Hand-over after the visit: robot vacuum mop cleaner

The buyer moulds and assembles household appliances and wants a floor robot to sell under several labels, 50,000 a year. It is for people with hard floors who want dust, crumbs and hair taken up and the floor wiped in the same run.

What they need:
- It passes under furniture with 85 mm of clearance. The rigid body is at most 340 mm across, and the machine weighs at most 2.5 kg without water.
- It carries at least 250 ml of dust and 200 ml of water, both on board at once. No water may run out while it stands still or while the water is carried to the sink.
- It wipes a strip at least 240 mm wide and reaches dirt 45 mm outside its own body, for corners.
- It travels at 0.25 m/s or more and climbs a 5° door ramp with full water.
- It runs 1.8 h on a charge at a mean draw of 20 W, once a day. The system voltage is 14.4 V, as in their other cordless machines.
- It recharges within 8 h on their existing dock, which gives 19 V, 0.6 A and an infrared beacon. The dock's two sprung contacts are 78.6 mm apart, meet the robot 9 mm above the floor and lie 53 mm behind its foremost point. A 5.5 x 2.1 mm barrel plug must also charge it.
- It stops at stairs and when lifted, and notices a touch anywhere on its front half, telling left from right. No camera: their customers refuse one.
- The owner empties it without turning it over, clears hair from the front support without tools, and changes the battery with a screwdriver.
- Safety to IEC 60335-2-2, cells to IEC 62133-2.

Their largest moulding press clamps 350 t. Final assembly is by hand with screwdrivers, and nobody solders on that line.

The designer's answer:

**What the brief fixes**

With 0.25 kg allowed for water, a 2.0 kg machine weighs 22 N. A 5° ramp then needs 22 x sin 5° = 1.9 N, plus the drag of the cloth. Four 3.2 Ah cells in series hold 14.4 x 3.2 = 46.1 Wh, which lasts 2.30 h at 20 W.

**1. Dust and water side by side, under 85 mm**

Water stacked on the dust bin would leave one well. But it would have to come off each time the dust is emptied, and the room beside the fan would lie empty. So the bin stands in the middle and the tank behind it, as a saddle over the fan. The bin holds about 280 ml ahead of its screen, the tank about 229 ml after its finger grips. Both lift out under one lid. The battery lies across the front, with the main board above it.

**2. Wheel motors out of the bin's way**

A motor in line with each wheel would reach in to about 50 mm from the middle, where the bin needs 71 mm. Moving the wheels out by 21 mm a side makes the body 343 mm. Instead each motor lies on the pivot of a 46 mm arm, ahead of the bin, and the gears run along the arm. The wheels stand on the body's middle line, 230 mm apart, so it turns nearly on the spot.

**3. Suction mouth and side brushes, no roller**

A driven roller helps on carpet, which nobody asks for; it adds a fifth gear drive and winds up hair. Two side brushes of 80 mm radius sweep dirt to a 72 mm mouth, whose nearest edge is 63 mm from each axis. They reach 53 mm past the bumper. A TPU scraper behind the mouth stops what the air misses.

**4. Finding the way without a camera**

A laser turret needs about 20 mm on top: 95 mm in all. Ten infrared pairs behind the bumper's window look ahead instead, and three sensors in the belly look for stairs. The bumper floats on two V-ended slots, and a leaf spring centres it. It has 4 mm of stroke and presses a switch on each flank. A single switch at the nose could not tell left from right.

**5. Drive**

- Four spur stages give 36/12 x 36/12 x 32/12 x 28/12 = 56 to 1. At 3 mN m and 4,900 rpm, with 72% efficiency, the wheel gets 0.12 N m at 87 rpm. On a 65 mm tyre that is 0.30 m/s and 3.7 N a side.
- The bridge limits current to 0.77 A, or 0.41 N m at the wheel. The last mesh carries 0.41 / 0.0112 = 37 N on teeth 6 mm wide, module 0.8: 37 / (6 x 0.8 x 0.3) = 26 MPa. The mesh before it carries about 20 N on 4 mm of module 0.6: 20 / (4 x 0.6 x 0.3) = 28 MPa. Acetal yields at about 65 MPa and moist PA6 at about 40, so both bear such a peak. Rated load gives about 8 MPa; tooth life is to be tested.
- Two 686 ball bearings carry the axle. The dished hub puts the tyre's middle 3.2 mm outside the outer bearing's middle, so bending is slight.
- A spring of about 0.36 N/mm, stretched 21 mm, pulls 7.6 N at a 34.5 mm lever: 5.7 N at the tyre. The wheels stay on their upper stops while they carry more than 11 N together, besides the arms' own weight. A lifted wheel drops 23 mm and trips a switch.
- Each brush has three 40/12 stages, 37 to 1: 0.9 mN m x 37 x 0.78 = 0.026 N m at 151 rpm.

**6. Air path**

Air goes from the mouth over a sill into the bin, then through screen, pleated filter and fan to the tail. Foam gaskets, squeezed from 4 to 2.8 mm, seal the bin's sloping walls, so it lifts straight out. The 56 mm impeller at 13,000 rpm has a tip speed of 38 m/s, an ideal 1.2 x 38² = 1.7 kPa before losses. The 12 W motor stands on a 1.5 mm aluminium plate, which passes its heat to the air in the scroll.

**7. Water that stays put**

A pump would need power and a lead. Two felt wicks need neither, but an open tank would drip. This tank is closed above its wicks except for a valve that opens at 1 kPa; the head is 65 mm, or 0.64 kPa, with the tank level. Water should leave only when a drying cloth draws on the wicks. Magnets hold the mop plate, and four pegs take its drag.

**8. Power and leads**

The pack is bought with its protection board and thermistor. A rocker switch cuts every drive. Leads plug into 16 sockets round the main board, and forks on the wheel hoods hold those that run past the bin clear of its well. The pack plugs in under the board, in reach once the battery cover is off, and its lead leaves the bay through a notch. The bumper moves 4 mm, and the socket on a wheel arm swings 2 x 14.5 x sin 14.5° = 7.3 mm, so the leads to both are cut 10 mm longer than their way.

**Making it**

- Shells, wheel gear cases, bin and tank: moulded ABS, mostly with 1.6 to 2.2 mm walls and 0.6 to 1.5° of draft. The brush housings are acetal. The chassis covers at most 67,400 mm²; at 35 MPa that is 2.4 MN, or 241 t, within the 350 t press.
- Lid, fascia and windows: moulded polycarbonate, tougher at the lid's thin trunnions.
- Gears: moulded acetal and PA6, with pin gates clear of thrust faces.
- Tyres and caster tread: TPE moulded over their cores, so nothing needs stretching on.
- Axles and caster stem: cold-headed steel, zinc plated. Charging pads: stamped brass, nickel plated. Leaf spring: stamped stainless strip.
- Gaskets, button seals and muffler: foam, cut on steel-rule dies.
- Bought: motors, pack, switches, bearings, filter, valve, most pins, magnets and screws. Boards arrive soldered; encoders and leads are soldered to motors and switches before the line.

**Putting it together**

1. Build the wheel arms, brush drives, fan, bumper, bin and tank on side benches.
2. Before the line, fit the charging pads to the chassis and solder on their leads. Then add stair sensors, bump switches and leaf spring.
3. Screw down brush drives, wheel arms under their hoods, then the fan.
4. Fit switch panel and main board; plug in the leads.
5. Set the bumper on its guides, plug in its leads and screw on its lower rims.
6. Fit the battery and plug it in, hook in its cover and drive two screws.
7. Close the top with six screws from below; add brushes and caster.
8. Drop in bin and tank; hang the mop plate on its magnets.

In service, a brush comes off with one screw, and the caster and its roller pull out by hand.

**Check against the brief**

- Body 340 mm, height 85 mm: met, 301 mm over the rubber strip, and 75 mm.
- Mass 2.5 kg: met, 2.0 kg.
- Dust, crumbs and hair taken up: not shown; the air flow through a loaded filter must be worked out, and pick-up tested.
- Dust 250 ml, water 200 ml: met, about 280 and 229 ml.
- No leaks at rest: 0.64 against 1 kPa; to be tested, also as the tank's air warms.
- No leaks on the way to the sink: missed. With a full tank tilted 30° down to its left, the valve stands 103 mm above the lower wick's foot; that is 1.01 kPa, and the valve opens. Each spout needs a shut-off, which isn't in the model yet; then to be tested with the tank tilted.
- Wiping 240 mm: met, 268 mm inside the cloth's edging. Reach 45 mm: met, 53 mm.
- Speed 0.25 m/s: met, 0.30 m/s at rated load.
- Ramp: 7.4 N of rated push against 1.9 N; cloth drag and grip to be tested, above all at the ramp's foot. There the nose rises, the mop's rear edge carries the tail, and only the springs and the arms' weight press the wheels down.
- 1.8 h at 20 W and 14.4 V: 2.30 h with new cells; to be tested. Daily runs soon age a pack: 2.6 Ah cells would last 1.87 h when new, but only 1.50 h when worn to 80%. So the pack has 3.2 Ah cells of the same size, which cost more: worn to 80%, they still hold 0.8 x 14.4 x 3.2 = 36.9 Wh, or 1.84 h, which is close enough to need a run on worn cells.
- Charging in 8 h: 3.2 / 0.51 = 6.3 h plus the taper; to be tested.
- Dock contacts and barrel plug: met, with pads 78.6 mm apart, 9 mm up and 53 mm behind the foremost point, and a 5.5 x 2.1 mm socket. Beacon: two receivers at the nose and one on each flank; homing to be tested.
- Stairs, lifting and touch: provided; to be tested on dark floors and at the bumper's ends.
- No camera; emptying from above; caster without tools; battery by screwdriver: met.
- IEC 60335-2-2 and IEC 62133-2: to be tested.
- 50,000 a year: moulding and stamping suit it; the hours of hand assembly must be worked out.
- Press: met, 241 t. No soldering on the line: to be tested; the charging pads' tabs are folded over in the chassis, so their leads must be soldered on before the chassis reaches the line.

Weak spots still open:
- The fastest wheel mesh runs PA6 on PA6, and the middle brush mesh acetal on acetal; their wear needs a life test, and if a pair fails, one of its gears must change plastic.
- The wheel spring keeps only about 1 N at full drop, where the arm's weight must do the rest; the grip left there must be worked out.
- The impeller must be balanced on its motor.
- The charger chip's pin-out must be checked against its data sheet before boards are ordered.

design.py (build123d, millimetres) builds the pieces and their assembly, and ends with product, the parts list, where each made piece names the folder of its shop programs. Its other words: bodies: what moves as one, the first standing still; joins: how the copies of a body hold; joints: a tree, each at 0 in the pose drawn; stops: copies that meet at the end of a range; couples: gears, screws, belts and cables; followers: pushed along until they touch; rolls: how it runs on the floor; springs: their two ends; cables: drawn only; order: each copy with the way it comes from, and how far; show: about six seconds of the product at work; along: threaded on before the wire is fixed; bends: pressed aside as the other moves; limbs: a latch, tab or flap that bends as part of its piece; yearly: how many are made in a year; spec: the ratings, loads, sizes and flows of such a product; drives: what moves each axis; tools: tool points with their payload. Part 1 of 4:

FILE: design.py
"""Robot vacuum and mop, 300 across. The nose points to -y and the robot's left is +x."""

import math
from functools import cache

from build123d import *


WALL, RIB, THIN = 2.2, 1.6, 1.8
DRAFT, DEEP_DRAFT, WELL_DRAFT = 1, 0.6, 1.5
BOSS_D, PILOT_D, CLEAR_D = 5.4, 2, 2.8  # for 2.5 tapping screws
SMALL_BOSS_D, SMALL_PILOT_D, SMALL_CLEAR_D, SMALL_HEAD_D = 4.8, 1.7, 2.4, 4.6  # for 2.2 tapping screws
RIDGE_H, RIDGE_TIP = 0.4, 0.2  # energy directors of 90 degrees for the ultrasonic welds
SIDES = (1, -1)  # left, right

# Body
BODY_R, HEIGHT = 146.5, 75
BELLY_Z, BELLY_R, CHAMFER = 8, 120, 30  # the flat belly, and the angle at which it rises to the rim
LEDGE_Z, LEDGE_R = 17.5, 139.5  # the flat ledge behind the bumper
SEAM_Z, SHOULDER_Z = 28, 70.5
NOTCH_Y = 3.5  # where the body is cut back for the bumper
TOWER_Z = 62
FRONT_TOWER, SIDE_TOWER, REAR_TOWER = (66.8, -98.6), (133.8, 33.8), (57, 123.5)
TOWER_BORE, FRONT_TOWER_BORE, SPIGOT_D = 7, 8.5, 6
VENT_ARC, VENT_Z, VENT_SLOTS, VENT_PITCH = 33, 43, 19, 1.8
PANEL_ANGLE, PANEL_R, PANEL_W, PANEL_H, PANEL_DEPTH = -120, 139.5, 29, 25, 6
ROCKER_X, JACK_X = -6.6, 6.5  # the socket is the nearer to the nose
PAD_AT, PAD_W, PAD_L, PAD_T, PAD_Z, PAD_TAB, PAD_FOLD, PAD_SEAT_Z = (39.3, -101.8), 15.5, 16, 0.4, 9, 4, 3.4, 12
CLIFFS = ((136.5, 0), (138, 74), (138, -74))  # radius, and angle from the nose
CLIFF_L, CLIFF_W, CLIFF_SEAT_Z, CLIFF_BOARD_Z, THIN_BOARD = 26, 5.6, 20, 26, 1
CLIFF_BOARD_L, CLIFF_BARB, CLIFF_CELL, CLIFF_BARRIER = 27.6, 0.6, 7, 1.4
PRISM_ANGLE, PRISM_W = 34, 3.6  # turns each beam in by 21 degrees, so that the two cross on the floor
RAMP, RAMP_DEPTH = ((27.3, -113), (51.3, -113), (52, -119), (57, -127), (24, -137)), 0.6  # leads the dock's contact to each pad

# Top
DECK_Z, LID_R, LID_T, FRONT_R = 71.8, 121.5, 3, 136
SCOOP_W, SCOOP_REACH, SCOOP_DEPTH = 28, 17, 8
HINGE_X, HINGE_Y, HINGE_Z, LID_OPENS, LID_SET_BACK = 40, -64, 69.4, 100, 7.2
KNUCKLE_W, KNUCKLE_R, KNUCKLE_TAIL, TRUNNION_D, TRUNNION_L = 40, 3.2, 14, 4.4, 5
MAGNET_AT, MAGNET_D, MAGNET_H = (0, 112), 8, 2
BUTTONS, BUTTON_D, BUTTON_TRAVEL, BUTTON_PLAY = ((-20, -100), (0, -100), (20, -100)), 10, 0.25, 0.3
BUTTON_FLANGE, BUTTON_SEAL_T, BUTTON_CUP_Z = (13, 1.3), 4, 67.3  # the seals are squeezed 20 to 34%
BEEPER_AT, LAMP_AT, LAMP_COLLAR = (22, -85), (10, -100), (5, 1.5)
FASCIA_SCREWS, FASCIA_SEAT_Z = ((-72, -74), (72, -74), (0, -76), (0, -115)), 66.2
FASCIA_SLOT = 0.8  # how much longer than wide three of its seats are

# Battery bay, mouth and main board
COVER_X, COVER_FRONT, COVER_BACK, COVER_SCREW = 68, -82, -55.5, (47.2, -84)
COVER_TONGUE_X, COVER_TONGUE_W, COVER_TONGUE_L, COVER_SWING = 32, 14, 3.8, 20
MOUTH_X, MOUTH_FRONT, MOUTH_BACK = 36, -64.2, -41.8
SCRAPER_BACK, SCRAPER_SEAT_Z, SCRAPER_SCREWS = -29.4, 10.6, ((-25, -33.5), (0, -33.5), (25, -33.5))
SILL_Z, DUCT_TOP = 18, 30.4
BAY_Y, BAY_L, BAY_W, BAY_Z, PACK_Z, CELL_D = -71.5, 134, 20.4, 51.8, 13.8, 18.8
BOARD_Z, BOARD_T, BOARD_X, BOARD_FRONT, BOARD_BACK = 56.6, 1.6, 55, -122, -44
PACK_SOCKET, PACK_NOTCH_W, PACK_NOTCH_Z = (0, -55.5), 12, 36  # under the board, in reach with the cover off
BOARD_SCREWS = ((-42, -63.2), (42, -63.2), (-17.6, -116), (17.6, -116))
SOCKETS = {  # mouth, the angle it faces, and JST series
    "panel": (-11.5, BOARD_BACK, 180, "XH"),
    "fan": (12, BOARD_BACK, 180, "PH"),
    "nose cliff": (8.5, BOARD_FRONT, 0, "GH"),
    "caster": (-8.5, BOARD_FRONT, 0, "GH"),
    **{
        f"{hand} {name}": (side * x, y, side * facing, series)
        for side, hand in zip(SIDES, ("left", "right"))
        for name, x, y, facing, series in (
            ("wheel", 29, BOARD_BACK, 180, "PH"),
            ("drop", BOARD_X, -50, 90, "GH"),
            ("eyes", BOARD_X, -85, 90, "GH"),
            ("brush", BOARD_X, -61.5, 90, "PH"),
            ("cliff", BOARD_X - 8, BOARD_FRONT + 8, 45, "GH"),
            ("front", 31, BOARD_FRONT, 0, "PH"),
        )
    },
}

# Bumper; radii and angles are about its own centre, which stands one stroke ahead of the body's
BUMPER_R, BUMPER_ARC, STROKE, BUMPER_LEAN = 149.5, 91.8, 4, 0.7
RIM_Z, BAND_Z, BAND_INNER_R, WINDOW_Z, WINDOW_ARC, WINDOW_T = 20, 26.5, 146.9, 48, 85, 2
STRIP_Z, STRIP_H, STRIP_ARC = 35.5, 7, 83
RIM_SCREW_R, RIM_SCREWS, RIM_PINS, RIM_SEAT_Z = 145.4, (13.7, 49.8, 86.9), (25.2, 63), 24
TONGUE_Z, TONGUE_T, CAP_INNER_R = 67.5, 1.8, 138
SWAY, SWAY_BACK, YAW = 1.8, 1.2, 0.9  # a knock on the flank moves it aside and back, along the V of its slots, or swings it
SKIDS, SKID_Z = ((139.5, 31), (141.5, 78)), SEAM_Z + 0.05  # inner radius and angle; on these it rides on the chassis's flange
EYE_R, EYE_ANGLE, EYE_ARC, EYE_SCREWS, EYE_Z, EYE_T = 139.5, 42, 41, (-24, 24), 58, 1.2  # obstacle boards
EYE_PAIRS, EYE_TAB_R, EYE_SCREW_R = (-34, -17, 0, 17, 34), 127.5, 141
RECEIVERS, BLINKERS = (-39, 39), (-5.2, 0, 5.2)  # two dock receivers stand side by side at the nose, between blinkers, and one on each flank
LEAF_Y, LEAF_Z, LEAF_T, LEAF_W, LEAF_FLAT, LEAF_ARM, LEAF_BEND, LEAF_R = -129.4, 36.5, 0.3, 9.5, 7, 41, 20, 1.8
LEAF_SCREW, LEAF_SEAT_Z, LEAF_TAB, LEAF_KNEE_R, LEAF_PRELOAD = (0, -124.6), 48, (8, 8.5), 3, 6.5
BUMP_ANGLE, BUMP_SWITCH_Z, BUMP_SWITCH_TURN, BUMP_PRESS = 59, 32, 5, 10  # each switch looks out through its flank; it trips at 7 degrees and is pressed to 10
BUMPER_PADS = ((17, 22), (BUMP_ANGLE - 4, BUMP_ANGLE))

# Drive wheels, drawn pushed up by the floor; on an arm, x runs from the pivot to the axle and z is the distance from the robot's middle
TYRE_R, TYRE_IN, TYRE_OUT, LUGS, LUG_H, HUB_R, GUARD_R = 32.5, 106, 124, 32, 2.5, 27, 24.6
PIVOT_Y, PIVOT_Z, ARM_L, ARM_SWING = -47, 28, 46, 29
ARM_RISE = math.degrees(math.asin((TYRE_R - PIVOT_Z) / ARM_L))
CASE_IN, CASE_SEAM, CASE_OUT, CASE_WALL = 88, 95, 105, 1.8
CASE_SCREWS, CASE_CORE = ((33, -10.5), (60.3, -3), (19.5, 17), (-5.4, 16.8)), (29.2, -7.3)
SADDLE_IN, SADDLE_OUT, RING_R, STUB_R = 85.5, 106, 14, 4
HOOD_Z, HOOD_SCREWS = 53.2, ((80.4, -20), (95, 27), (114, -47))
HORN_FRONT, HORN_BACK, HORN_T, HORN_EYE, SPRING_POST_Y = 14.5, 11, 2.4, (-10.6, 34.5), 16
HORN_TAB_T, HORN_TAB_DROP = 1.1, 2.3  # the horn is thinned round its eye, to pass the spring's hook
SPRING_D, SPRING_WIRE, SPRING_COILS, SPRING_FREE = 6, 0.7, 44, 39.5
DROP_SWITCH = (90.5, -29.9)
LANE_X, LANE_TURN_Y, FORK_Z, FORK_TOP, LEAD_SLOT = 81, 29, 57, 68.8, 1.6
FORKS = ((LANE_X, -28, 0), (LANE_X, 14, 0), (113, LANE_TURN_Y, 90))  # on each hood; they hold the leads clear of the top shell's wells
PINION, SHIFT, BACKLASH, PIN_D, PIN_SEAT_D = 12, 0.3, 0.08, 2, 1.98
STAGES = ((0.5, 36), (0.5, 36), (0.6, 32), (0.8, 28))  # module and teeth of each stage's wheel, 56 to 1; the first is spur, not helical
GEAR_LEVELS = ((90.4, 93.2, 97.2), (93.8, 96.8, 102.4), (97.6, 101.6, 108.8))  # each cluster's foot, shoulder and top
AXLE_D, AXLE_AF, AXLE_IN, AXLE_HEX, AXLE_OUT, BEARINGS = 5.95, 5, 90.3, 116, 120.8, (90.1, 109.3)  # the plated axle slides into its bearings
BEARING_BORE, BEARING_D, BEARING_W = 6, 13, 5  # 686
AXLE_GEAR, AXLE_GEAR_GATE = (102.6, 108.6), (3.6, 0)
MOTOR_D, MOTOR_SCREW_R, WHEEL_MOTOR_L, BRUSH_MOTOR_L = 24.4, 8.5, 30.8, 18.2  # sizes 370 and 320
SHAFT_FLAT, PINION_W = 0.5, 3.5  # every motor's shaft has a flat
ENCODER_PLAY = 0.04  # ferrite bears no press fit: the encoder's disc slides on, and epoxy holds it

# Side brushes
BRUSH_AT, BRUSH_R, BRUSH_TURN, BRUSH_HUB_R, SLEEVE_R, DROOP = (91, -88.5), 80, 12, 12.3, 27, 20
BRUSH_HUB_Z, BRUSH_SEAT_Z, BRUSH_SQUARE = 10.2, 12.3, 5
BRUSH_MODULE, BRUSH_TEETH, BRUSH_CASE_TURN = 0.5, 40, 128  # three stages, 37 to 1
BRUSH_SPAN = BRUSH_MODULE * (PINION + BRUSH_TEETH) / 2
BRUSH_CASE_Z, BRUSH_LID_Z, BRUSH_EARS = 20, 37, ((6.5, 16), (6.5, -16))
BRUSH_GEAR_Z, BRUSH_GEAR_W, BRUSH_PINION_W = (34.5, 31), 2.9, 4.1
UPPER_PIN_L, LOWER_PIN_L, KNURL_L, KNURL_SEAT_D = 14, 10, 2.6, 1.95

# Caster
CASTER_AT, CASTER_WELL_R, CASTER_ROOF_Z, CASTER_BOSS_Z, STEM_D = (0, -106), 22.7, 32, 42, 4
CUP_R, TRAIL, ROLLER_R, ROLLER_W, ROLLER_PIN_D, ROLLER_PIN_L = 21.6, 8.4, 11, 19, 3, 28
ROLLER_CROWN, ROLLER_CORE_R, PATCHES, PATCH_ARC, PATCH_FROM, PATCH_TURN = 2.6, 7.2, 3, 28, 2.2, 45
CATCH_Z, CATCH_R, CATCH_W, CATCH_OPENS = 49.5, 1.7, 3.2, 3  # two fingers hold the stem, and let it go at 15 to 30 N
CASTER_EYE = (4, -95)  # over one row of the roller's patches when it trails

# Bin, fan, tank and mop
BIN_X, BIN_FRONT, BIN_BACK, BIN_Z, BIN_TOP = 71, -28, 34.4, 12.5, 63
BIN_Y = (BIN_FRONT + BIN_BACK) / 2
HANDLE_Y, HANDLE_Z, HANDLE_R, BIN_LATCH = 3.5, 67.7, 26, 11
KEY_Y, KEY_FIN_Z, KEY_RIB_Z = 21, 35, 55  # turned round, the bin's fins land on the well's ribs and it stands 20 proud
GASKET_T, GASKET_W, SQUEEZE, FILTER_SEAL = 4, 5, 0.3, 3
FLARE_W, FLARE_DEPTH = 1.8, 1.4  # the ports' lips ride over the gaskets
SEAL_WALL, FLAP_T, FLAP_OPENS = 2.7, 0.5, 45  # the bin's wall is thicker where the gaskets press
SCREEN_Y, SCREEN_T, HEPA_T = 17, 2, 8
FAN_AT, FAN_DUCT_Y, FAN_DUCT_X, SCROLL_Z, FAN_COVER_Z, FAN_COVER_T = (0, 80), 36.4, 28, 26, 40.5, 1.5
FAN_MOTOR_Z = FAN_COVER_Z + FAN_COVER_T
CHANNEL_Y, CHANNEL_X, CHANNEL_TOP = 40, (44, 77), 19  # takes the fan's leads between the two wells
IMPELLER_R, BLADES, IMPELLER_Z, IMPELLER_TOP, FAN_SCREWS = 28, 9, 29.8, 38, ((-33, -28), (37, -28), (-20, 35))
TANK_R, TANK_FRONT, TANK_BACK, TANK_LEG_X, TANK_Z, TANK_BRIDGE_Z, TANK_TOP = 117.5, 44.6, 104, 48.5, 14, 59.2, 68.6
DRIP_AT, FILLER_AT, AIR_VALVE_AT = (70, 68), (0, 74), (-24, 74)
GRIP_AT, GRIP_W, GRIP_L, GRIP_DEPTH = (62, 68), 19, 26, 16
MOP_R, MOP_FRONT, MOP_Z, MOP_T, MOP_EAR = 144.5, 34, 3.6, 2.6, (135.5, 26)
CLOTH_R, CLOTH_FRONT, CLOTH_T, BINDING_W = 145.1, 35.9, 4, 3.6  # the plate presses the cloth on the floor by a tenth
TAPES, TAPE_L, TAPE_W, TAPE_T = ((0, 50), (0, 100)), 160, 16, 0.5  # hook-and-loop strips
MOP_MAGNET_AT, PEG_Z, PEG_TIP_Z = (34, 78), 20, 24

RIDGE_FOOT = RIDGE_TIP + 2 * RIDGE_H
ADD, CUT, KEEP = Mode.ADD, Mode.SUBTRACT, Mode.INTERSECT


# ---------------------------------------------------------------- outlines and features


def sin(angle):
    return math.sin(math.radians(angle))


def cos(angle):
    return math.cos(math.radians(angle))


def tan(angle):
    return math.tan(math.radians(angle))


def polar(r, angle):
    """A point at that angle from the nose, counted toward the left."""
    return r * sin(angle), -r * cos(angle)


def turned(point, angle, about=(0, 0)):
    x, y = point
    return about[0] + x * cos(angle) - y * sin(angle), about[1] + x * sin(angle) + y * cos(angle)


def pair(*points):
    """Each point on the left, then each on the right."""
    return [(side * x, *rest) for side in SIDES for x, *rest in points]


def outline(*corners):
    """A polygon; a third number rounds that corner."""
    if sum(a[0] * b[1] - b[0] * a[1] for a, b in zip(corners, corners[1:] + corners[:1])) < 0:
        corners = corners[::-1]
    with BuildSketch() as shape:
        Polygon(*[corner[:2] for corner in corners], align=None)
        for x, y, radius in (corner for corner in corners if len(corner) == 3):
            fillet(shape.vertices().sort_by_distance((x, y, 0))[0], radius)
    return shape.sketch


def symmetric(*corners):
    """A polygon from the corners of its left half."""
    return outline(*corners, *[(-x, *rest) for x, *rest in reversed(corners)])


def patch(places, width, length, radius=0, turn=0):
    with BuildSketch() as shape:
        with Locations(*places):
            if radius:
                RectangleRounded(width, length, radius, rotation=turn)
            else:
                Rectangle(width, length, rotation=turn)
    return shape.sketch


def discs(*circles):
    """Circles given by centre and radius, merged."""
    with BuildSketch() as shape:
        for centre, radius in circles:
            with Locations(centre):
                Circle(radius)
    return shape.sketch


def wedge(first, last, reach=170):
    """The sector between two angles from the nose."""
    return outline((0, 0), *[polar(reach * 1.2, first + (last - first) * k / 4) for k in range(5)])


def grown(shape, by):
    return offset(shape, by, kind=Kind.INTERSECTION, mode=Mode.PRIVATE) if by else shape


def both(shape):
    """The outline and its mirror image on the right."""
    return Sketch([*shape.faces(), *shape.mirror(Plane.YZ).faces()])


def rise(shape, root, tip, mode=ADD, draft=DRAFT, plane=Plane.XY):
    """Extrudes an outline from root to tip; it narrows by its draft on the way."""
    way, solids = plane.z_dir * math.copysign(1, tip - root), []
    for face in shape.faces():
        solid = Solid.extrude(plane.offset(root).location * face, way * abs(tip - root))
        flanks = [f for f in solid.faces() if abs(f.normal_at().dot(way)) < 0.1]
        solids.append(solid.draft(flanks, Plane(plane.offset(root).origin, z_dir=way), draft) if draft else solid)
    add(solids, mode=mode)


def posts(places, d, root, tip, mode=ADD, draft=DRAFT):
    """Round bosses or cored holes, d across at the root."""
    rise(patch_of_circles(places, d), root, tip, mode, draft)


def holes(places, d, start, end):
    posts(places, d, start, end, CUT, 0)


def pilots(places, d, mouth, floor):
    """Deep cored holes, which taper a little from their mouth."""
    posts(places, d + 0.08, mouth, floor, CUT, DEEP_DRAFT)


def shaft_seat(d, low, middle, high):
    """A bore with a plain land each side of where its two core pins meet, and a lead-in at both ends."""
    r = d / 2
    spin(outline((0, low), (r + 0.19, low), (r + 0.13, middle - 3.2), (r, middle - 2.8), (r, middle + 2.8), (r + 0.13, middle + 3.2), (r + 0.19, high), (0, high)), CUT)


def bearing_seat(place, mouth, floor):
    """A drafted lead-in, then a plain land that grips the outer ring."""
    land = floor + math.copysign(2.8, mouth - floor)
    posts([place], BEARING_D + 0.2, mouth, land, CUT, 2)
    holes([place], BEARING_D - 0.08, land, floor)


def ridge(foot, root):
    """An energy director that hangs from height root, on an outline as wide as RIDGE_FOOT."""
    rise(foot, root, root - RIDGE_H, draft=45)


def patch_of_circles(places, d):
    return discs(*[(place, d / 2) for place in places])


def across(profile, start, end, mode=ADD):
    """Extrudes a profile in y and z along x."""
    rise(profile, start, end, mode, 0, Plane.YZ)


def spin(profile, mode=ADD, first=0, last=360, places=((0, 0),)):
    """Revolves a profile in radius and height between two angles from the nose."""
    out = Vector(*polar(1, first))
    solid = Solid.revolve(Plane((0, 0, 0), out, out.cross(Vector(0, 0, 1))).location * profile.face(), last - first, Axis.Z)
    add([Pos(*place) * solid for place in places], mode=mode)


def mirrored(part, about):
    with BuildPart() as twin:
        mirror(part, about=about)
    return twin.part


def toothed(teeth, module, shift):
    """An involute gear of 20 degrees with a tooth on +x."""
    pitch = module * teeth / 2
    base, root, tip = pitch * cos(20), pitch - module * (1.25 - shift), pitch + module * (0.95 + shift)
    involute = lambda angle: math.tan(angle) - angle
    half = lambda r: math.degrees((math.pi / 2 + 2 * shift * tan(20) - BACKLASH) / teeth + involute(math.radians(20)) - involute(math.acos(min(base / r, 1))))
    start = max(root, base)
    flank = [(r, half(r)) for r in (start, (start + tip) / 2, tip)]
    edges = []
    for k in range(teeth):
        at = lambda r, angle: turned((r, 0), 360 * k / teeth + angle)
        edges.append(Edge.make_three_point_arc(*[at(r, -a) for r, a in flank]))
        edges.append(Edge.make_line(at(tip, -half(tip)), at(tip, half(tip))))
        edges.append(Edge.make_three_point_arc(*[at(r, a) for r, a in reversed(flank)]))
        gap = [at(root, half(start)), at(root, 360 / teeth - half(start))]
        if start > root:
            gap = [at(start, half(start)), *gap, at(start, 360 / teeth - half(start))]
        edges += [Edge.make_line(a, b) for a, b in zip(gap, gap[1:])]
    return Face(Wire(edges))


def meshing(phase, teeth, at, other_teeth, other_at):
    """How far the other gear is turned to mesh with one that is turned by phase."""
    line = math.degrees(math.atan2(other_at[1] - at[1], other_at[0] - at[0]))
    return (line + 180 + 180 / other_teeth - (phase - line) * teeth / other_teeth) % (360 / other_teeth)


def meet(a, ra, b, rb):
    """The point ra from a and rb from b, right of the line from a to b."""
    span = math.dist(a, b)
    along = (ra**2 - rb**2 + span**2) / (2 * span)
    return turned((along, -math.sqrt(ra**2 - along**2)), math.degrees(math.atan2(b[1] - a[1], b[0] - a[0])), a)


SPANS = [module * (PINION + teeth) / 2 for module, teeth in STAGES]
AXLE_AT = (ARM_L, 0)
FIRST_PIN, THIRD_PIN = turned((SPANS[0], 0), 45), turned((SPANS[3], 0), 155, AXLE_AT)
GEAR_PINS = (FIRST_PIN, meet(FIRST_PIN, SPANS[1], THIRD_PIN, SPANS[2]), THIRD_PIN)
TOWERS = pair(FRONT_TOWER) + pair(SIDE_TOWER, REAR_TOWER)
BRUSH_POSTS = pair(*[turned(ear, BRUSH_CASE_TURN, BRUSH_AT) for ear in BRUSH_EARS])
FAN_POSTS = [turned(ear, 0, FAN_AT) for ear in FAN_SCREWS]
RIM_SCREW_PLACES = [polar(RIM_SCREW_R, side * angle) for side in SIDES for angle in RIM_SCREWS]
RIM_RIB_PLACES = [polar(RIM_SCREW_R + 1.2, side * angle) for side in SIDES for angle in RIM_PINS]
EYE_SCREW_PLACES = [polar(EYE_SCREW_R, side * EYE_ANGLE + angle) for side in SIDES for angle in EYE_SCREWS]
CLIFF_PLACES = [Pos(*polar(r, angle)) * Rot(Z=angle) for r, angle in CLIFFS]
PANEL_PLAN = Pos(*polar(PANEL_R, PANEL_ANGLE)) * Rot(Z=PANEL_ANGLE)
SENSOR_PLACES = [*CLIFF_PLACES, Pos(*CASTER_EYE, CASTER_ROOF_Z + WALL - CLIFF_SEAT_Z)]
SWITCH_PINS, SWITCH_PEG_D, SWITCH_T = (-3.25, 3.25), 1.95, 5.8  # mounting holes of a 13 x 6 microswitch
SWITCH_COM, SWITCH_NO, SWITCH_NC = -5.08, 0, 5.08  # its terminals, from the lever's hinge on
LEVER_HINGE, LEVER_L, LEVER_LIFT = (-5.4, 5.3), 10.8, 12.5
LEVER_TIP = turned((LEVER_L, 0.15), LEVER_LIFT - BUMP_PRESS, LEVER_HINGE)  # pressed by the bumper's band
BUMP_SWITCH = turned((-LEVER_TIP[0], LEVER_TIP[1]), 0, polar(BAND_INNER_R + 0.1, BUMP_SWITCH_TURN))
BUMP_PLAN = Rot(Z=BUMP_ANGLE - BUMP_SWITCH_TURN) * Pos(*BUMP_SWITCH)
BUMP_PEGS, BUMP_SCREWS = (pair(tuple((BUMP_PLAN * Pos(x, 0)).position)[:2]) for x in SWITCH_PINS)


def bin_wall(end, z, out=0):
    """Where the bin's front (-1) or back (1) wall stands at height z, or a face parallel to it."""
    return BIN_Y + end * ((BIN_BACK - BIN_FRONT) / 2 - (BIN_TOP - z) * tan(WELL_DRAFT) + out)


def gasket_seat(end, z):
    return bin_wall(end, z, GASKET_T * (1 - SQUEEZE))


INLET, OUTLET = (2 * MOUTH_X - 3, DUCT_TOP - SILL_Z - 2), (2 * FAN_DUCT_X - 3, SCROLL_Z - BIN_Z - 4)  # clear openings
INLET_Z, OUTLET_Z = (DUCT_TOP + SILL_Z) / 2, (SCROLL_Z + BIN_Z + 6) / 2
INLET_SEAT, OUTLET_SEAT = ((w / 2 + GASKET_W + 0.5, z + h / 2 + GASKET_W + 0.2) for (w, h), z in ((INLET, INLET_Z), (OUTLET, OUTLET_Z)))  # half width and top


# ---------------------------------------------------------------- chassis


def front_zone(back=0):
    """All that lies ahead of the notches at the bumper's ends."""
    return symmetric((136.7, NOTCH_Y + back), (160, NOTCH_Y + back + 7.7), (160, -170))


def at_cliffs(shape):
    return Sketch([place * face for place in CLIFF_PLACES for face in shape.faces()])


def ledge_outline(inset):
    """The ledge, which swells round the brushes and the cliff windows."""
    ledge = discs(((0, 0), LEDGE_R - inset), *[(at, 16 - inset) for at in pair(BRUSH_AT)])
    return ledge + at_cliffs(symmetric((15.5 - inset / 2, -6 + inset), (26.5 - inset / 2, 5 + inset)))


@cache
def tray(inset=0, top=SEAM_Z):
    """The chassis as a solid, its skin moved in by inset."""
    floor, edge, wall = BELLY_Z + inset, BELLY_R - inset * tan(CHAMFER / 2), BODY_R - inset
    knee = floor + (wall - 0.2 - edge) * tan(CHAMFER)
    ledge = ledge_outline(inset * 0.75)
    with BuildPart() as body:
        spin(outline((0, floor), (edge, floor, 24 - inset), (wall - 0.2, knee, 3.5 - inset), (wall + (top - SEAM_Z) * 0.04, top), (0, top)))
        rise(front_zone(inset) - discs(((0, 0), 137)), 0, top + 1, CUT, 0)
        rise(ledge & front_zone(inset + 0.3), SEAM_Z, LEDGE_Z + inset)
        if top > SEAM_Z:
            rise(ledge & front_zone(inset + 0.3), SEAM_Z, top, draft=0)
        dish = outline((0, 0), (52, 0), (52, floor - 2), (35 + inset / 4, floor + 0.3, 20), (26.5 + inset / 3, floor + 4, 9 + inset), (20 + inset / 3, LEDGE_Z + inset, 1 + inset), (0, LEDGE_Z + inset))
        spin(dish, CUT, 90, 450, pair(BRUSH_AT))
    return body.part


@cache
def skin():
    return tray() - tray(WALL, SEAM_Z + 1)


def scraper_frame(gap=0):
    return symmetric((50 + gap, COVER_BACK - gap), (44.8 + gap, SCRAPER_BACK + gap, 6 + gap))


def cover_outline(gap=0):
    with BuildSketch() as shape:
        x, front, back = COVER_X + gap, COVER_FRONT - gap, COVER_BACK + gap
        add(symmetric((13.7 + gap, front - 8), (13.7 + gap, front), (x, front, 1), (x, back, 1), (50 + gap, back), (44.8 + gap, SCRAPER_BACK + gap, 6 + gap)))
        add(patch_of_circles(pair(COVER_SCREW), 9 + 2 * gap))
        add(discs((CASTER_AT, CASTER_WELL_R + 1.5 - gap)), mode=CUT)
    return shape.sketch


def wheel_tub(wall=0):
    """The room round a wheel and its arm, at the height of the pivot."""
    return grown(outline((SADDLE_IN, -63), (SADDLE_OUT, -63), (SADDLE_OUT, -40), (126, -40), (126, 33), (103.8, 33), (103.8, 20), (SADDLE_IN, 20)), wall)


def wheel_openings():
    return both(outline((86.2, -27.5, 2), (104.4, -27.5), (104.4, -39.3), (125.7, -39.3), (125.7, 32.3), (104.4, 32.3), (104.4, 15.1), (86.2, 15.1, 2)))


def saddles(side):
    """The two round seats in which an arm swings."""
    rise(discs(((PIVOT_Y, PIVOT_Z), RING_R + 0.15)), side * (SADDLE_IN - 4), side * (SADDLE_IN + 1), CUT, 0, Plane.YZ)
    rise(discs(((PIVOT_Y, PIVOT_Z), STUB_R + 0.15)), side * (SADDLE_OUT - 1), side * (SADDLE_OUT + 3.5), CUT, 0, Plane.YZ)


def fan_duct(wall=0):
    mouth = symmetric((FAN_DUCT_X + wall, FAN_DUCT_Y + (0 if wall else RIB)), (FAN_DUCT_X + wall, FAN_DUCT_Y + 10), (14 + wall, FAN_AT[1] + 6))
    return mouth + discs((FAN_AT, 18 + wall))


BARB_Z = CLIFF_BOARD_Z + THIN_BOARD + 0.1


@cache
def sensor_hooks():
    """Two hooks that snap over the ends of a sensor's board, and the black barrier under its middle."""
    end = CLIFF_BOARD_L / 2
    with BuildPart() as hooks:
        hook = outline((end - CLIFF_BARB, CLIFF_SEAT_Z - 0.5), (end + 1.6, CLIFF_SEAT_Z - 0.5), (end + 1.2, BARB_Z + 2), (end + 0.3, BARB_Z + 2), (end - CLIFF_BARB, BARB_Z + 0.4))
        rise(both(hook), -2, 2, draft=0, plane=Plane.XZ)
        rise(patch([(0, 0)], 2 * end + 6, 3), CLIFF_SEAT_Z - 1, BARB_Z + 3, KEEP, DEEP_DRAFT)
        rise(patch([(0, 0)], CLIFF_BARRIER, CLIFF_W + 2), CLIFF_SEAT_Z, CLIFF_BOARD_Z - 0.1, draft=DEEP_DRAFT)
    return hooks.part


@cache
def sensor_notches():
    """The ways through which the barbs are moulded."""
    with BuildPart() as notches:
        rise(patch(pair((CLIFF_BOARD_L / 2 - 0.55, 0)), 1.6, 3.4), LEDGE_Z - 1, BARB_Z, draft=DEEP_DRAFT)
    return notches.part


def pack_notch(grow=0):
    return patch([(PACK_SOCKET[0], BAY_Y + BAY_W / 2)], PACK_NOTCH_W + grow, 6)


def cliff_cells(length, width, radius, gap=0):
    """A sensor's outline, parted by the barrier between emitter and receiver."""
    return patch([(0, 0)], length, width, radius) - patch([(0, 0)], CLIFF_BARRIER + 2 * gap, 2 * width)


def stem_bore():
    """The room in the caster's boss and between its two fingers, up to their barbs."""
    r = STEM_D / 2
    return [(r + 0.2, CASTER_ROOF_Z), (r + 0.03, CATCH_Z - 1.3), (CATCH_R, CATCH_Z - 0.2), (CATCH_R, CATCH_Z + 0.1)]


def stem_socket():
    r, top = STEM_D / 2, CATCH_Z + 1.2
    with BuildPart() as socket:
        posts([(0, 0)], STEM_D + 3.1, CASTER_BOSS_Z, top, draft=1.3)
        rise(patch([(0, 0)], 10, CATCH_W), CASTER_BOSS_Z, top + 1, KEEP, DEEP_DRAFT)
        posts([(0, 0)], 9, CASTER_ROOF_Z, CASTER_BOSS_Z)
        spin(outline((0, CASTER_ROOF_Z), *stem_bore(), (r + 0.15, CATCH_Z + 0.55), (r + 0.2, top), (0, top)), CUT)
    return socket.part


def cover_ties():
    """Two ribs hang the floor beside the cover's opening on the battery bay."""
    wall = BAY_Y + BAY_W / 2 + 0.5
    with BuildPart() as ties:
        across(outline((wall, BELLY_Z + 1), (wall, 22), (COVER_BACK + 0.5, 19.5), (COVER_BACK + 6, 17), (BIN_FRONT - 5, 14), (BIN_FRONT - 5, BELLY_Z + 1)), -60, 60)
        rise(patch(pair((53.4, -46)), RIB, 40), BELLY_Z, 23, KEEP, DEEP_DRAFT)
    return ties.part


def make_chassis():
    root, bay, pads = BELLY_Z - 1, [(0, BAY_Y)], pair(PAD_AT)
    channel = [(sum(CHANNEL_X) / 2, CHANNEL_Y)]
    with BuildPart() as ramps:
        rise(both(outline(*RAMP)) & discs(((0, 0), 136)), root, LEDGE_Z, draft=0)
        add(tray(RAMP_DEPTH), mode=CUT)
    with BuildPart() as inside:
        # Wheel tubs, with the bosses for their hoods
        rise(both(wheel_tub(RIB + 0.2)), root, PIVOT_Z, draft=DEEP_DRAFT)
        rise(both(wheel_tub()), PIVOT_Z, root, CUT, DEEP_DRAFT)
        posts(pair(*HOOD_SCREWS), BOSS_D + 0.3, root, PIVOT_Z, draft=DEEP_DRAFT)
        # Battery bay, caster well and screw towers
        rise(patch(bay, BAY_L + 2 * RIB + 0.4, BAY_W + 2 * RIB, 2), root, BAY_Z + RIB, draft=DEEP_DRAFT)
        posts([CASTER_AT], 2 * (CASTER_WELL_R + RIB + 0.2), root, CASTER_ROOF_Z + WALL, draft=DEEP_DRAFT)
        posts(pair(COVER_SCREW), BOSS_D + 1.2, root, BELLY_Z + 13)
        posts(TOWERS[:2], FRONT_TOWER_BORE + 2 * RIB, root, TONGUE_Z - 1, draft=DEEP_DRAFT)
        posts(TOWERS[2:], TOWER_BORE + 2 * RIB, root, TOWER_Z, draft=DEEP_DRAFT)
        posts(BRUSH_POSTS, BOSS_D + 0.3, root, BRUSH_LID_Z - WALL, draft=DEEP_DRAFT)
        # Webs tie bosses and walls that stand close
        rise(both(patch([turned((6.2, 0), 35, FRONT_TOWER)], 3.6, 4.2, turn=35)), root, BRUSH_LID_Z - WALL, draft=DEEP_DRAFT)
        rise(patch(pair((HOOD_SCREWS[0][0] + 3, HOOD_SCREWS[0][1]), (SIDE_TOWER[0] - 5.6, SIDE_TOWER[1] - 1)), 3, 3.6), root, PIVOT_Z, draft=DEEP_DRAFT)
        rise(patch([(0, CASTER_AT[1] + CASTER_WELL_R - 0.4)], 24.6, 3), root, CASTER_ROOF_Z + WALL, draft=DEEP_DRAFT)
        rise(patch([(0, CASTER_AT[1] - CASTER_WELL_R - 1.6)], 15, 2.6), root, CLIFF_SEAT_Z)
        add(cover_ties())
        # Seats for the charging pads, cliff sensors and switch panel
        rise(patch(pads, 27.5, 28, 3), root, PAD_SEAT_Z)
        rise(at_cliffs(patch([(0, 0)], CLIFF_L + 7, CLIFF_W + 6, 2)), root, CLIFF_SEAT_Z)
        rise(PANEL_PLAN * patch(pair((PANEL_W / 2 + 3.2, 0.9)), 4.4, 5.8), root, SEAM_Z + 14, draft=DEEP_DRAFT)
        # Fan duct and posts, the bin's feet and guides, and the collars round the drip holes
        rise(fan_duct(RIB + 0.2), root, SCROLL_Z, draft=DEEP_DRAFT)
        rise(fan_duct(), SCROLL_Z, root, CUT, DEEP_DRAFT)
        rise(patch([(0, gasket_seat(1, root) + 1.3)], 2 * OUTLET_SEAT[0] + 1, 2.6), root, SCROLL_Z, draft=WELL_DRAFT)
        posts(FAN_POSTS, BOSS_D + 0.3, root, SCROLL_Z, draft=DEEP_DRAFT)
        rise(patch(pair((55, BIN_FRONT + 10), (55, BIN_BACK - 10)), 14, RIB), root, BIN_Z)
        rise(patch(pair((BIN_X + 0.3, BIN_Y - 15), (BIN_X + 0.3, BIN_Y + 13)), 3.2, 6), root, BIN_Z + 7, draft=3)
        posts(pair(DRIP_AT), 11, root, TANK_Z - THIN - 0.7)
        posts(pair(MOP_MAGNET_AT), MAGNET_D + 3.6, root, BELLY_Z + MAGNET_H + RIB)
        rise(patch(channel, CHANNEL_X[1] - CHANNEL_X[0], LEAD_SLOT + 2.9), root, CHANNEL_TOP, draft=DEEP_DRAFT)
        rise(patch(channel, CHANNEL_X[1] - CHANNEL_X[0] + 2, LEAD_SLOT + 0.2), CHANNEL_TOP, BELLY_Z + WALL, CUT, DEEP_DRAFT)
        # Ribs stiffen the floor
        rise(patch([(0, y) for y in (-15, 3.5, 22)], 2 * BIN_X - 6, 1.3) + patch(pair((25, BIN_Y)), 1.3, 50), root, BIN_Z - 0.3)
        rise(patch([(0, 124)], 106.4, 1.4) + patch(pair((20, 124), (40, 124)), 1.4, 38) + patch(pair((108, 40)), 42, 1.4), root, SEAM_Z - 4, draft=DEEP_DRAFT)
        rise(patch(pair((57, -110)), 1.4, 32) + patch(pair((41, -119)), 42, 1.4), root, SEAM_Z - 6, draft=DEEP_DRAFT)
        add(tray(WALL / 2, HEIGHT), mode=KEEP)
    with BuildPart() as chassis:
        add(skin())
        add(inside.part)
        add(ramps.part, mode=CUT)
        # Lip for the top shell, and the exhaust grille
        lip = outline((BODY_R - 4, SEAM_Z - 5.5), (BODY_R - 1.5, SEAM_Z - 4), (BODY_R - 1.5, SEAM_Z), (BODY_R - WALL - 0.15, SEAM_Z), (BODY_R - WALL - 0.25, SEAM_Z + 2), (BODY_R - 3.8, SEAM_Z + 2))
        for first, last in ((109, 145), (215, 229)):
            spin(lip, first=first, last=last)
        rise((discs(((0, 0), BODY_R - 0.1)) - discs(((0, 0), BODY_R - WALL - 0.1))) & wedge(180 - VENT_ARC, 180 + VENT_ARC), SEAM_Z - 0.5, VENT_Z, draft=DEEP_DRAFT)
        slots = [Pos(*polar(BODY_R, angle)) * Rot(Z=angle) for angle in (180 + VENT_PITCH * (k - VENT_SLOTS // 2) for k in range(VENT_SLOTS))]
        rise(patch(slots, 2.6, 8), VENT_Z + 1, SEAM_Z + 2.5, CUT)
        # A flange carries the bumper and screens the gap behind its rim; it falls back at the flanks, and four pads on it take the knocks
        flange = discs(((0, 0), BODY_R - 0.3))
        for centre in pair((SWAY, SWAY_BACK - STROKE)):
            flange &= discs((centre, BODY_R - 0.2))
        for arc in BUMPER_PADS:
            flange += both(discs(((0, 0), BAND_INNER_R - 0.03)) & wedge(*arc))
        for places, d in ((RIM_SCREW_PLACES, 8), (RIM_RIB_PLACES, 5.4)):
            flange -= patch([(x, y - STROKE / 2) for x, y in places], d + 2 * SWAY, d + STROKE, d / 2)
        rise((flange - ledge_outline(0.8)) & patch([(0, -83)], 300, 160), SEAM_Z, SEAM_Z - 1.2, draft=0)
        rise(both(BUMP_PLAN * patch([(0, 0)], 10.8, 4.3, 2.1)), SEAM_Z - 1.2, BUMP_SWITCH_Z, draft=DEEP_DRAFT)  # seats of the bumper's switches
        rise(PANEL_PLAN * patch([(0, 0.9)], PANEL_W + 7, 2.3), SEAM_Z + 15, SEAM_Z, CUT, DEEP_DRAFT)
        # Bosses on the caster well and the bay, for the leaf spring and the main board
        posts([LEAF_SCREW], BOSS_D + 0.3, CASTER_ROOF_Z + 1, LEAF_SEAT_Z, draft=DEEP_DRAFT)
        rise(patch([(0, LEAF_Y + 1.55)], 9, 3.2), CASTER_ROOF_Z + 1, LEAF_Z + LEAF_W - 1, draft=DEEP_DRAFT)
        posts(BOARD_SCREWS[2:], BOSS_D + 0.4, CASTER_ROOF_Z + 1, BOARD_Z, draft=DEEP_DRAFT)
        posts(BOARD_SCREWS[:2], BOSS_D, BAY_Z + 1, BOARD_Z)
        posts(pair((42, BAY_Y - 7)), 3, BAY_Z + 1, BOARD_Z)
        posts(BUMP_PEGS, SWITCH_PEG_D, BUMP_SWITCH_Z - 0.5, BUMP_SWITCH_Z + 4.5, draft=DEEP_DRAFT)
        add([place * sensor_hooks() for place in SENSOR_PLACES])
        # Openings in the belly
        rise(wheel_openings(), root, LEDGE_Z, CUT, 0)
        rise(cover_outline(0.2), root, BELLY_Z + WALL, CUT, 0)
        add(cover_blank(0.2), mode=CUT)
        rise(patch(bay, BAY_L, BAY_W, 1), root, BAY_Z, CUT, DEEP_DRAFT)
        rise(patch([(0, BAY_Y + BAY_W / 2)], 2 * MOUTH_X + 5, 6), root, SILL_Z + 1, CUT)
        rise(patch([(0, BAY_Y + BAY_W / 2)], 104, 6), root, SCRAPER_SEAT_Z + 2.2, CUT)
        posts(BOARD_SCREWS[:2], BOSS_D, BAY_Z + 0.5, BAY_Z - 1.8)
        rise(pack_notch(), root, PACK_NOTCH_Z, CUT)  # the pack's lead slides out through it
        posts([CASTER_AT], 2 * CASTER_WELL_R, root, CASTER_ROOF_Z, CUT, DEEP_DRAFT)
        posts([CASTER_AT], 2 * (CASTER_WELL_R + 1.7), root, BELLY_Z + 1, CUT, 45)  # the well's chamfered lip
        holes([CASTER_AT], STEM_D + 2, CASTER_ROOF_Z, CASTER_BOSS_Z)
        add(Pos(*CASTER_AT) * stem_socket())
        rise(Pos(*CASTER_EYE) * cliff_cells(CLIFF_L, CLIFF_W, 2), CASTER_ROOF_Z, CASTER_ROOF_Z + WALL, CUT, 0)
        holes(pair(BRUSH_AT), 28.2, LEDGE_Z - 1, LEDGE_Z + WALL + 0.4)
        holes(pair(DRIP_AT), 8, root, TANK_Z)
        rise(at_cliffs(patch([(0, 0)], CLIFF_L + 3, CLIFF_W + 2.4, 2)), root, LEDGE_Z + 0.4, CUT)  # sunk frame round each window
        rise(at_cliffs(cliff_cells(CLIFF_L, CLIFF_W, 2)), LEDGE_Z - 1, CLIFF_SEAT_Z, CUT, 0)
        add([place * sensor_notches() for place in SENSOR_PLACES], mode=CUT)
        holes(pair(MOP_MAGNET_AT), MAGNET_D + 0.1, root, BELLY_Z + MAGNET_H)
        rise(patch(pads, 24, 24.5, 2.5) - patch(pads, PAD_W + 2, PAD_L + 2, 1.5), root, PAD_Z + 1.2, CUT, 0)
        rise(patch(pads, PAD_W + 3, PAD_L + 3), root, PAD_Z + PAD_T, CUT, 0)
        rise(patch([(x, y + end * (PAD_L / 2 - 0.2)) for x, y in pads for end in SIDES], PAD_TAB + 0.2, 1.8), root, PAD_SEAT_Z + 1, CUT, 0)
        rise(patch([(0, 43.5)], 90.5, 37.5, 1), root, BELLY_Z + 0.3, CUT, 0)  # field for the rating label
        rise(discs(((0, 0), 6.7)) - discs(((0, 0), 2.5)), root, BELLY_Z + 0.5, CUT, 0)  # dimple round the sprue
        rise(patch([(0, FAN_DUCT_Y + 1)], 2 * FAN_DUCT_X - 1, 4), SCROLL_Z + 1, BIN_Z + 3, CUT)
        for side in SIDES:
            saddles(side)
        # Screw holes
        posts(TOWERS[:2], FRONT_TOWER_BORE, root, TOWER_Z - WALL, CUT, DEEP_DRAFT)
        posts(TOWERS[2:], TOWER_BORE, root, TOWER_Z - WALL, CUT, DEEP_DRAFT)
        posts(TOWERS[2:], TOWER_BORE + 3, PEG_Z - 6, PEG_Z + 1.5, CUT, 13)  # flared for the mop's pegs
        posts(TOWERS[:2], SPIGOT_D + 0.5, TONGUE_Z, TOWER_Z, CUT)
        holes(TOWERS, 3.2, TOWER_Z - WALL, TOWER_Z)
        pilots(pair(COVER_SCREW), PILOT_D, BELLY_Z + WALL, BELLY_Z + 11)
        pilots(pair(*HOOD_SCREWS), PILOT_D, PIVOT_Z, PIVOT_Z - 9)
        pilots(BRUSH_POSTS, PILOT_D, BRUSH_LID_Z - WALL, SEAM_Z - 4)
        pilots(FAN_POSTS, PILOT_D, SCROLL_Z, SCROLL_Z - 10)
        pilots(BUMP_SCREWS, 1.3, BUMP_SWITCH_Z, SEAM_Z - 1.2)
        pilots([LEAF_SCREW], PILOT_D, LEAF_SEAT_Z, LEAF_SEAT_Z - 10)
        pilots(BOARD_SCREWS[2:], PILOT_D, BOARD_Z, BOARD_Z - 10)
        pilots(BOARD_SCREWS[:2], PILOT_D, BOARD_Z, BAY_Z - 2)
    return chassis.part


def cover_blank(gap=0):
    """The part of the belly that the battery cover takes."""
    with BuildPart() as blank:
        rise(cover_outline(gap), BELLY_Z - 1, LEDGE_Z + 4, draft=0)
        add(tray(WALL, SEAM_Z + 1), mode=CUT)
    return blank.part


def blade_outline():
    return symmetric((32.6, -40.6), (42, -58.2), (43.4, -57.4), (33.6, -39))


THROAT_Y = MOUTH_BACK - 0.2


def air_passage():
    """From the mouth up over the sill, and on toward the bin."""
    with BuildPart() as passage:
        across(outline((MOUTH_FRONT, BELLY_Z - 1), (MOUTH_FRONT + 0.6, 11.5), (-46, 28.5, 10), (0, DUCT_TOP + 3.3), (0, SILL_Z - 0.8), (THROAT_Y, SILL_Z), (MOUTH_BACK, BELLY_Z - 1)), -40, 40)
        rise(symmetric((MOUTH_X - 0.2, MOUTH_FRONT - 0.2, 8), (MOUTH_X + 0.8, 1)), BELLY_Z - 1, DUCT_TOP + 4, KEEP)
    return passage.part


def cover_tongues():
    return patch(pair((COVER_TONGUE_X, SCRAPER_BACK + COVER_TONGUE_L / 2)), COVER_TONGUE_W, COVER_TONGUE_L)

def make_battery_cover():
    """Two tongues hook its rear edge over the chassis's floor; it swings shut about them, and two screws hold the front."""
    with BuildPart() as duct:
        across(outline((MOUTH_FRONT - 1.9, BELLY_Z + 1), (MOUTH_FRONT - 1.2, 12.4), (-46.8, 30.3, 12), (SCRAPER_BACK, DUCT_TOP + 1.9), (SCRAPER_BACK, BELLY_Z + 1)), -40, 40)
        rise(symmetric((MOUTH_X + 1.7, MOUTH_FRONT - 2.2, 10), (MOUTH_X + 2.3, SCRAPER_BACK + 6)), BELLY_Z + 1, DUCT_TOP + 3, KEEP)
        half, top = INLET_SEAT
        rise(patch([(0, SCRAPER_BACK - 1.3)], 2 * half + 0.6, 2.6), SCRAPER_SEAT_Z + 1, top, draft=DEEP_DRAFT)  # backs the gasket
        low = SCRAPER_SEAT_Z + 1.8
        across(outline((gasket_seat(-1, low), low), (gasket_seat(-1, top + 1), top + 1), (0, top + 1), (0, low)), -50, 50, CUT)
    with BuildPart() as cover:
        add(cover_blank())
        add(tray(), mode=KEEP)
        add(duct.part)
        rise(scraper_frame() + symmetric((51.5, COVER_BACK - 4.6, 1), (51.5, COVER_BACK)), BELLY_Z + 1, SCRAPER_SEAT_Z + 1.8, draft=0)
        rise(patch(pair((52, BAY_Y), (15, BAY_Y)), RIB, 9), BELLY_Z + 1, PACK_Z)  # the pack lies on these
        rise(scraper_frame(0.3), BELLY_Z - 1, SCRAPER_SEAT_Z, CUT, 0)
        rise(cover_tongues(), BELLY_Z + WALL, BELLY_Z + WALL + 2, draft=0)
        rise(patch(pair((42, COVER_BACK - 1)), 4, 5, 1), BELLY_Z - 1, SCRAPER_SEAT_Z, CUT, 0)
        add(air_passage(), mode=CUT)
        rise(patch(pair((12.5, -35.6)), 20, 8.6, 1) + patch(pair((31.5, -35.6)), 8, 8.6, 1) + patch(pair((25, -38.4)), 8, 3) + patch([(0, -38.4)], 8, 3), SCRAPER_SEAT_Z, SILL_Z - 2, CUT)
        pilots(SCRAPER_SCREWS, SMALL_PILOT_D, SCRAPER_SEAT_Z, SILL_Z - 1)
        holes(pair(COVER_SCREW), CLEAR_D, BELLY_Z - 1, BELLY_Z + 4)
        holes(pair(COVER_SCREW), 5.4, BELLY_Z - 1, BELLY_Z + 0.7)
        rise(patch([(0, -76.8)], 6.7, 9.4, 1.5), BELLY_Z + 1, BELLY_Z + 4.4)
        rise(patch([(0, -77.1)], 3.5, 6.8, 1), BELLY_Z - 1, BELLY_Z + 2.8, CUT)  # nail groove for the caster
    return cover.part


def scraper_flange(gap):
    return scraper_frame() - symmetric((34 + gap, -39.8 + gap), (44.6 + gap, -59.6))


def make_scraper():
    with BuildPart() as scraper:
        rise(scraper_flange(-0.8) + patch(pair((19.5, MOUTH_BACK + 0.5)), 7.5, 3, 0.5), SCRAPER_SEAT_Z, SCRAPER_SEAT_Z - 1, draft=0)
        rise(blade_outline(), SCRAPER_SEAT_Z, 0.6, draft=2)
        holes(SCRAPER_SCREWS, SMALL_CLEAR_D, BELLY_Z, SCRAPER_SEAT_Z)
    return scraper.part


def make_scraper_clamp():
    with BuildPart() as clamp:
        rise(scraper_flange(0.9), SCRAPER_SEAT_Z - 1, BELLY_Z - 0.2, draft=0)
        holes(SCRAPER_SCREWS, SMALL_CLEAR_D, BELLY_Z - 1, SCRAPER_SEAT_Z)
        holes(SCRAPER_SCREWS, SMALL_HEAD_D, BELLY_Z - 1, BELLY_Z + 0.4)
    return clamp.part


def pad_face():
    return patch([(0, 0)], PAD_W, PAD_L, 1.2) - patch([(0, -PAD_L / 2), (0, PAD_L / 2)], PAD_TAB + 1.2, 2.4)  # relief beside the tabs


def make_charging_pad(tab_length=None):
    """Its two tabs pass through the chassis and are folded over; with a length, they still stand straight."""
    outer, inner, seat = PAD_L / 2, PAD_L / 2 - PAD_T, PAD_SEAT_Z - PAD_Z
    folded = [(outer, seat + PAD_T, 2 * PAD_T), (outer - PAD_FOLD, seat + PAD_T), (outer - PAD_FOLD, seat), (inner, seat, PAD_T)]
    tip = [(outer, tab_length), (inner, tab_length)] if tab_length else folded
    with BuildPart() as pad:
        rise(pad_face(), 0, PAD_T, draft=0)
        across(both(outline((outer - 1.2, 0), (outer, 0, 2 * PAD_T), *tip, (inner, PAD_T, PAD_T), (outer - 1.2, PAD_T))), -PAD_TAB / 2, PAD_TAB / 2)
    return pad.part


def make_cliff_window():
    """A cup for one diode, with a prism in its floor; two stand face to face, either side of the barrier."""
    cell, half, floor = [(CLIFF_CELL, 0)], patch([(CLIFF_L / 2, 0)], CLIFF_L, CLIFF_L), LEDGE_Z + 0.9
    foot, crest, top = CLIFF_CELL + PRISM_W / 2, CLIFF_CELL - PRISM_W / 2, floor + PRISM_W * tan(PRISM_ANGLE)
    with BuildPart() as window:
        rise(cliff_cells(CLIFF_L - 0.2, CLIFF_W - 0.2, 1.9, 0.2) & half, CLIFF_SEAT_Z, LEDGE_Z - 0.3, draft=0)
        rise(cliff_cells(CLIFF_L + 0.2, CLIFF_W + 2, 2, 0.09) & half, CLIFF_BOARD_Z, CLIFF_SEAT_Z)
        rise(patch(cell, 9.2, CLIFF_W - 2.3, 0.8), CLIFF_SEAT_Z + 1.2, floor, CUT)
        rise(patch(cell, 9.6, CLIFF_W - 0.4, 0.8), CLIFF_BOARD_Z, CLIFF_SEAT_Z + 1.2, CUT)
        rise(outline((foot, floor), (crest, top), (crest - 0.5, top), (crest - 0.6, floor)), -2, 2, draft=0, plane=Plane.XZ)
    return window.part


def make_cliff_board():
    with BuildPart() as board:
        rise(patch([(0, 0)], CLIFF_BOARD_L, CLIFF_W + 2, 2), 0, THIN_BOARD, draft=0)
    return board.part


def make_switch_panel():
    """Its face lies on z = 0 and looks to +z."""
    with BuildPart() as panel:
        rise(patch([(0, 0)], PANEL_W + 6, PANEL_H), -1.8, 0, draft=0)
        rise(patch([(0, 0)], PANEL_W, PANEL_H, 1.5), 0, PANEL_DEPTH)
        rise(patch([(0, 0)], PANEL_W - 2.6, PANEL_H - 2.6, 0.8), PANEL_DEPTH, 0, CUT)
        rise(patch([(ROCKER_X, 0)], 8.5, 13.5), -2, 0, CUT, 0)  # cut-out for a 15 x 10.5 rocker switch
        holes([(JACK_X, 0)], 8.2, -2, 0)  # for a 5.5 x 2.1 socket, M8
    return panel.part


def make_main_board():
    with BuildPart() as board:
        rise(symmetric((BOARD_X - 16, BOARD_FRONT), (BOARD_X, BOARD_FRONT + 16), (BOARD_X, BOARD_BACK)), 0, BOARD_T, draft=0)
        holes(BOARD_SCREWS, 2.7, 0, BOARD_T)
    return board.part


# ---------------------------------------------------------------- top


def lid_recess(wall=0):
    return discs(((0, 0), LID_R + 0.8 + wall)) + patch([(0, LID_R)], SCOOP_W + 0.8 + 2 * wall, 2 * (SCOOP_REACH + 0.4 + wall), 7.4 + wall)


def dome(inset):
    """The top shell as a solid, its skin moved in by inset."""
    foot, r, top = SEAM_Z - inset, BODY_R - inset, HEIGHT - inset
    step = [(r - 0.7, SHOULDER_Z), (r - 1.1, SHOULDER_Z), (r - 1.2, top, 3)] if not inset else [(r - 0.8, top, 2)]
    with BuildPart() as body:
        spin(outline((0, foot), (r, foot), *step, (0, top)))
        rise(front_zone(inset) - discs(((0, 0), FRONT_R - 0.9 * inset)), HEIGHT + 1, foot - 1, CUT, DEEP_DRAFT)
        rise(lid_recess(inset), HEIGHT + 1, DECK_Z - inset, CUT)
    return body.part


def bin_well(wall=0):
    return patch([(0, BIN_Y)], 2 * (BIN_X + 4.5 + wall), BIN_BACK - BIN_FRONT + 4 + 2 * wall, 5 + wall)


def tank_outline(grow):
    with BuildSketch() as shape:
        Circle(TANK_R + grow)
        add(patch([(0, (TANK_FRONT + TANK_BACK) / 2)], 300, TANK_BACK - TANK_FRONT + 2 * grow), mode=KEEP)
        fillet(shape.vertices().group_by(Axis.Y)[0], 5 + grow)
    return shape.sketch


def saddle_tank(grow, top):
    """The tank as a solid: two legs and a bridge over the fan."""
    leg, bridge = TANK_LEG_X - grow, TANK_BRIDGE_Z - grow
    with BuildPart() as body:
        rise(tank_outline(grow + (top - TANK_TOP) * tan(DRAFT)), top, TANK_Z - grow)
        rise(symmetric((leg - 0.8, bridge, 5 - grow), (leg, TANK_Z - 5)), -130, -30, CUT, 0, Plane.XZ)
    return body.part


def fascia_seats(d):
    """The middle seat is round and locates the fascia; the others are slots that point at it."""
    *flanks, middle, nose = FASCIA_SCREWS
    with BuildSketch() as seats:
        with Locations(middle):
            Circle(d / 2)
        with Locations(*flanks):
            SlotCenterToCenter(FASCIA_SLOT, d)
        with Locations(nose):
            SlotCenterToCenter(FASCIA_SLOT, d, rotation=90)
    return seats.sketch
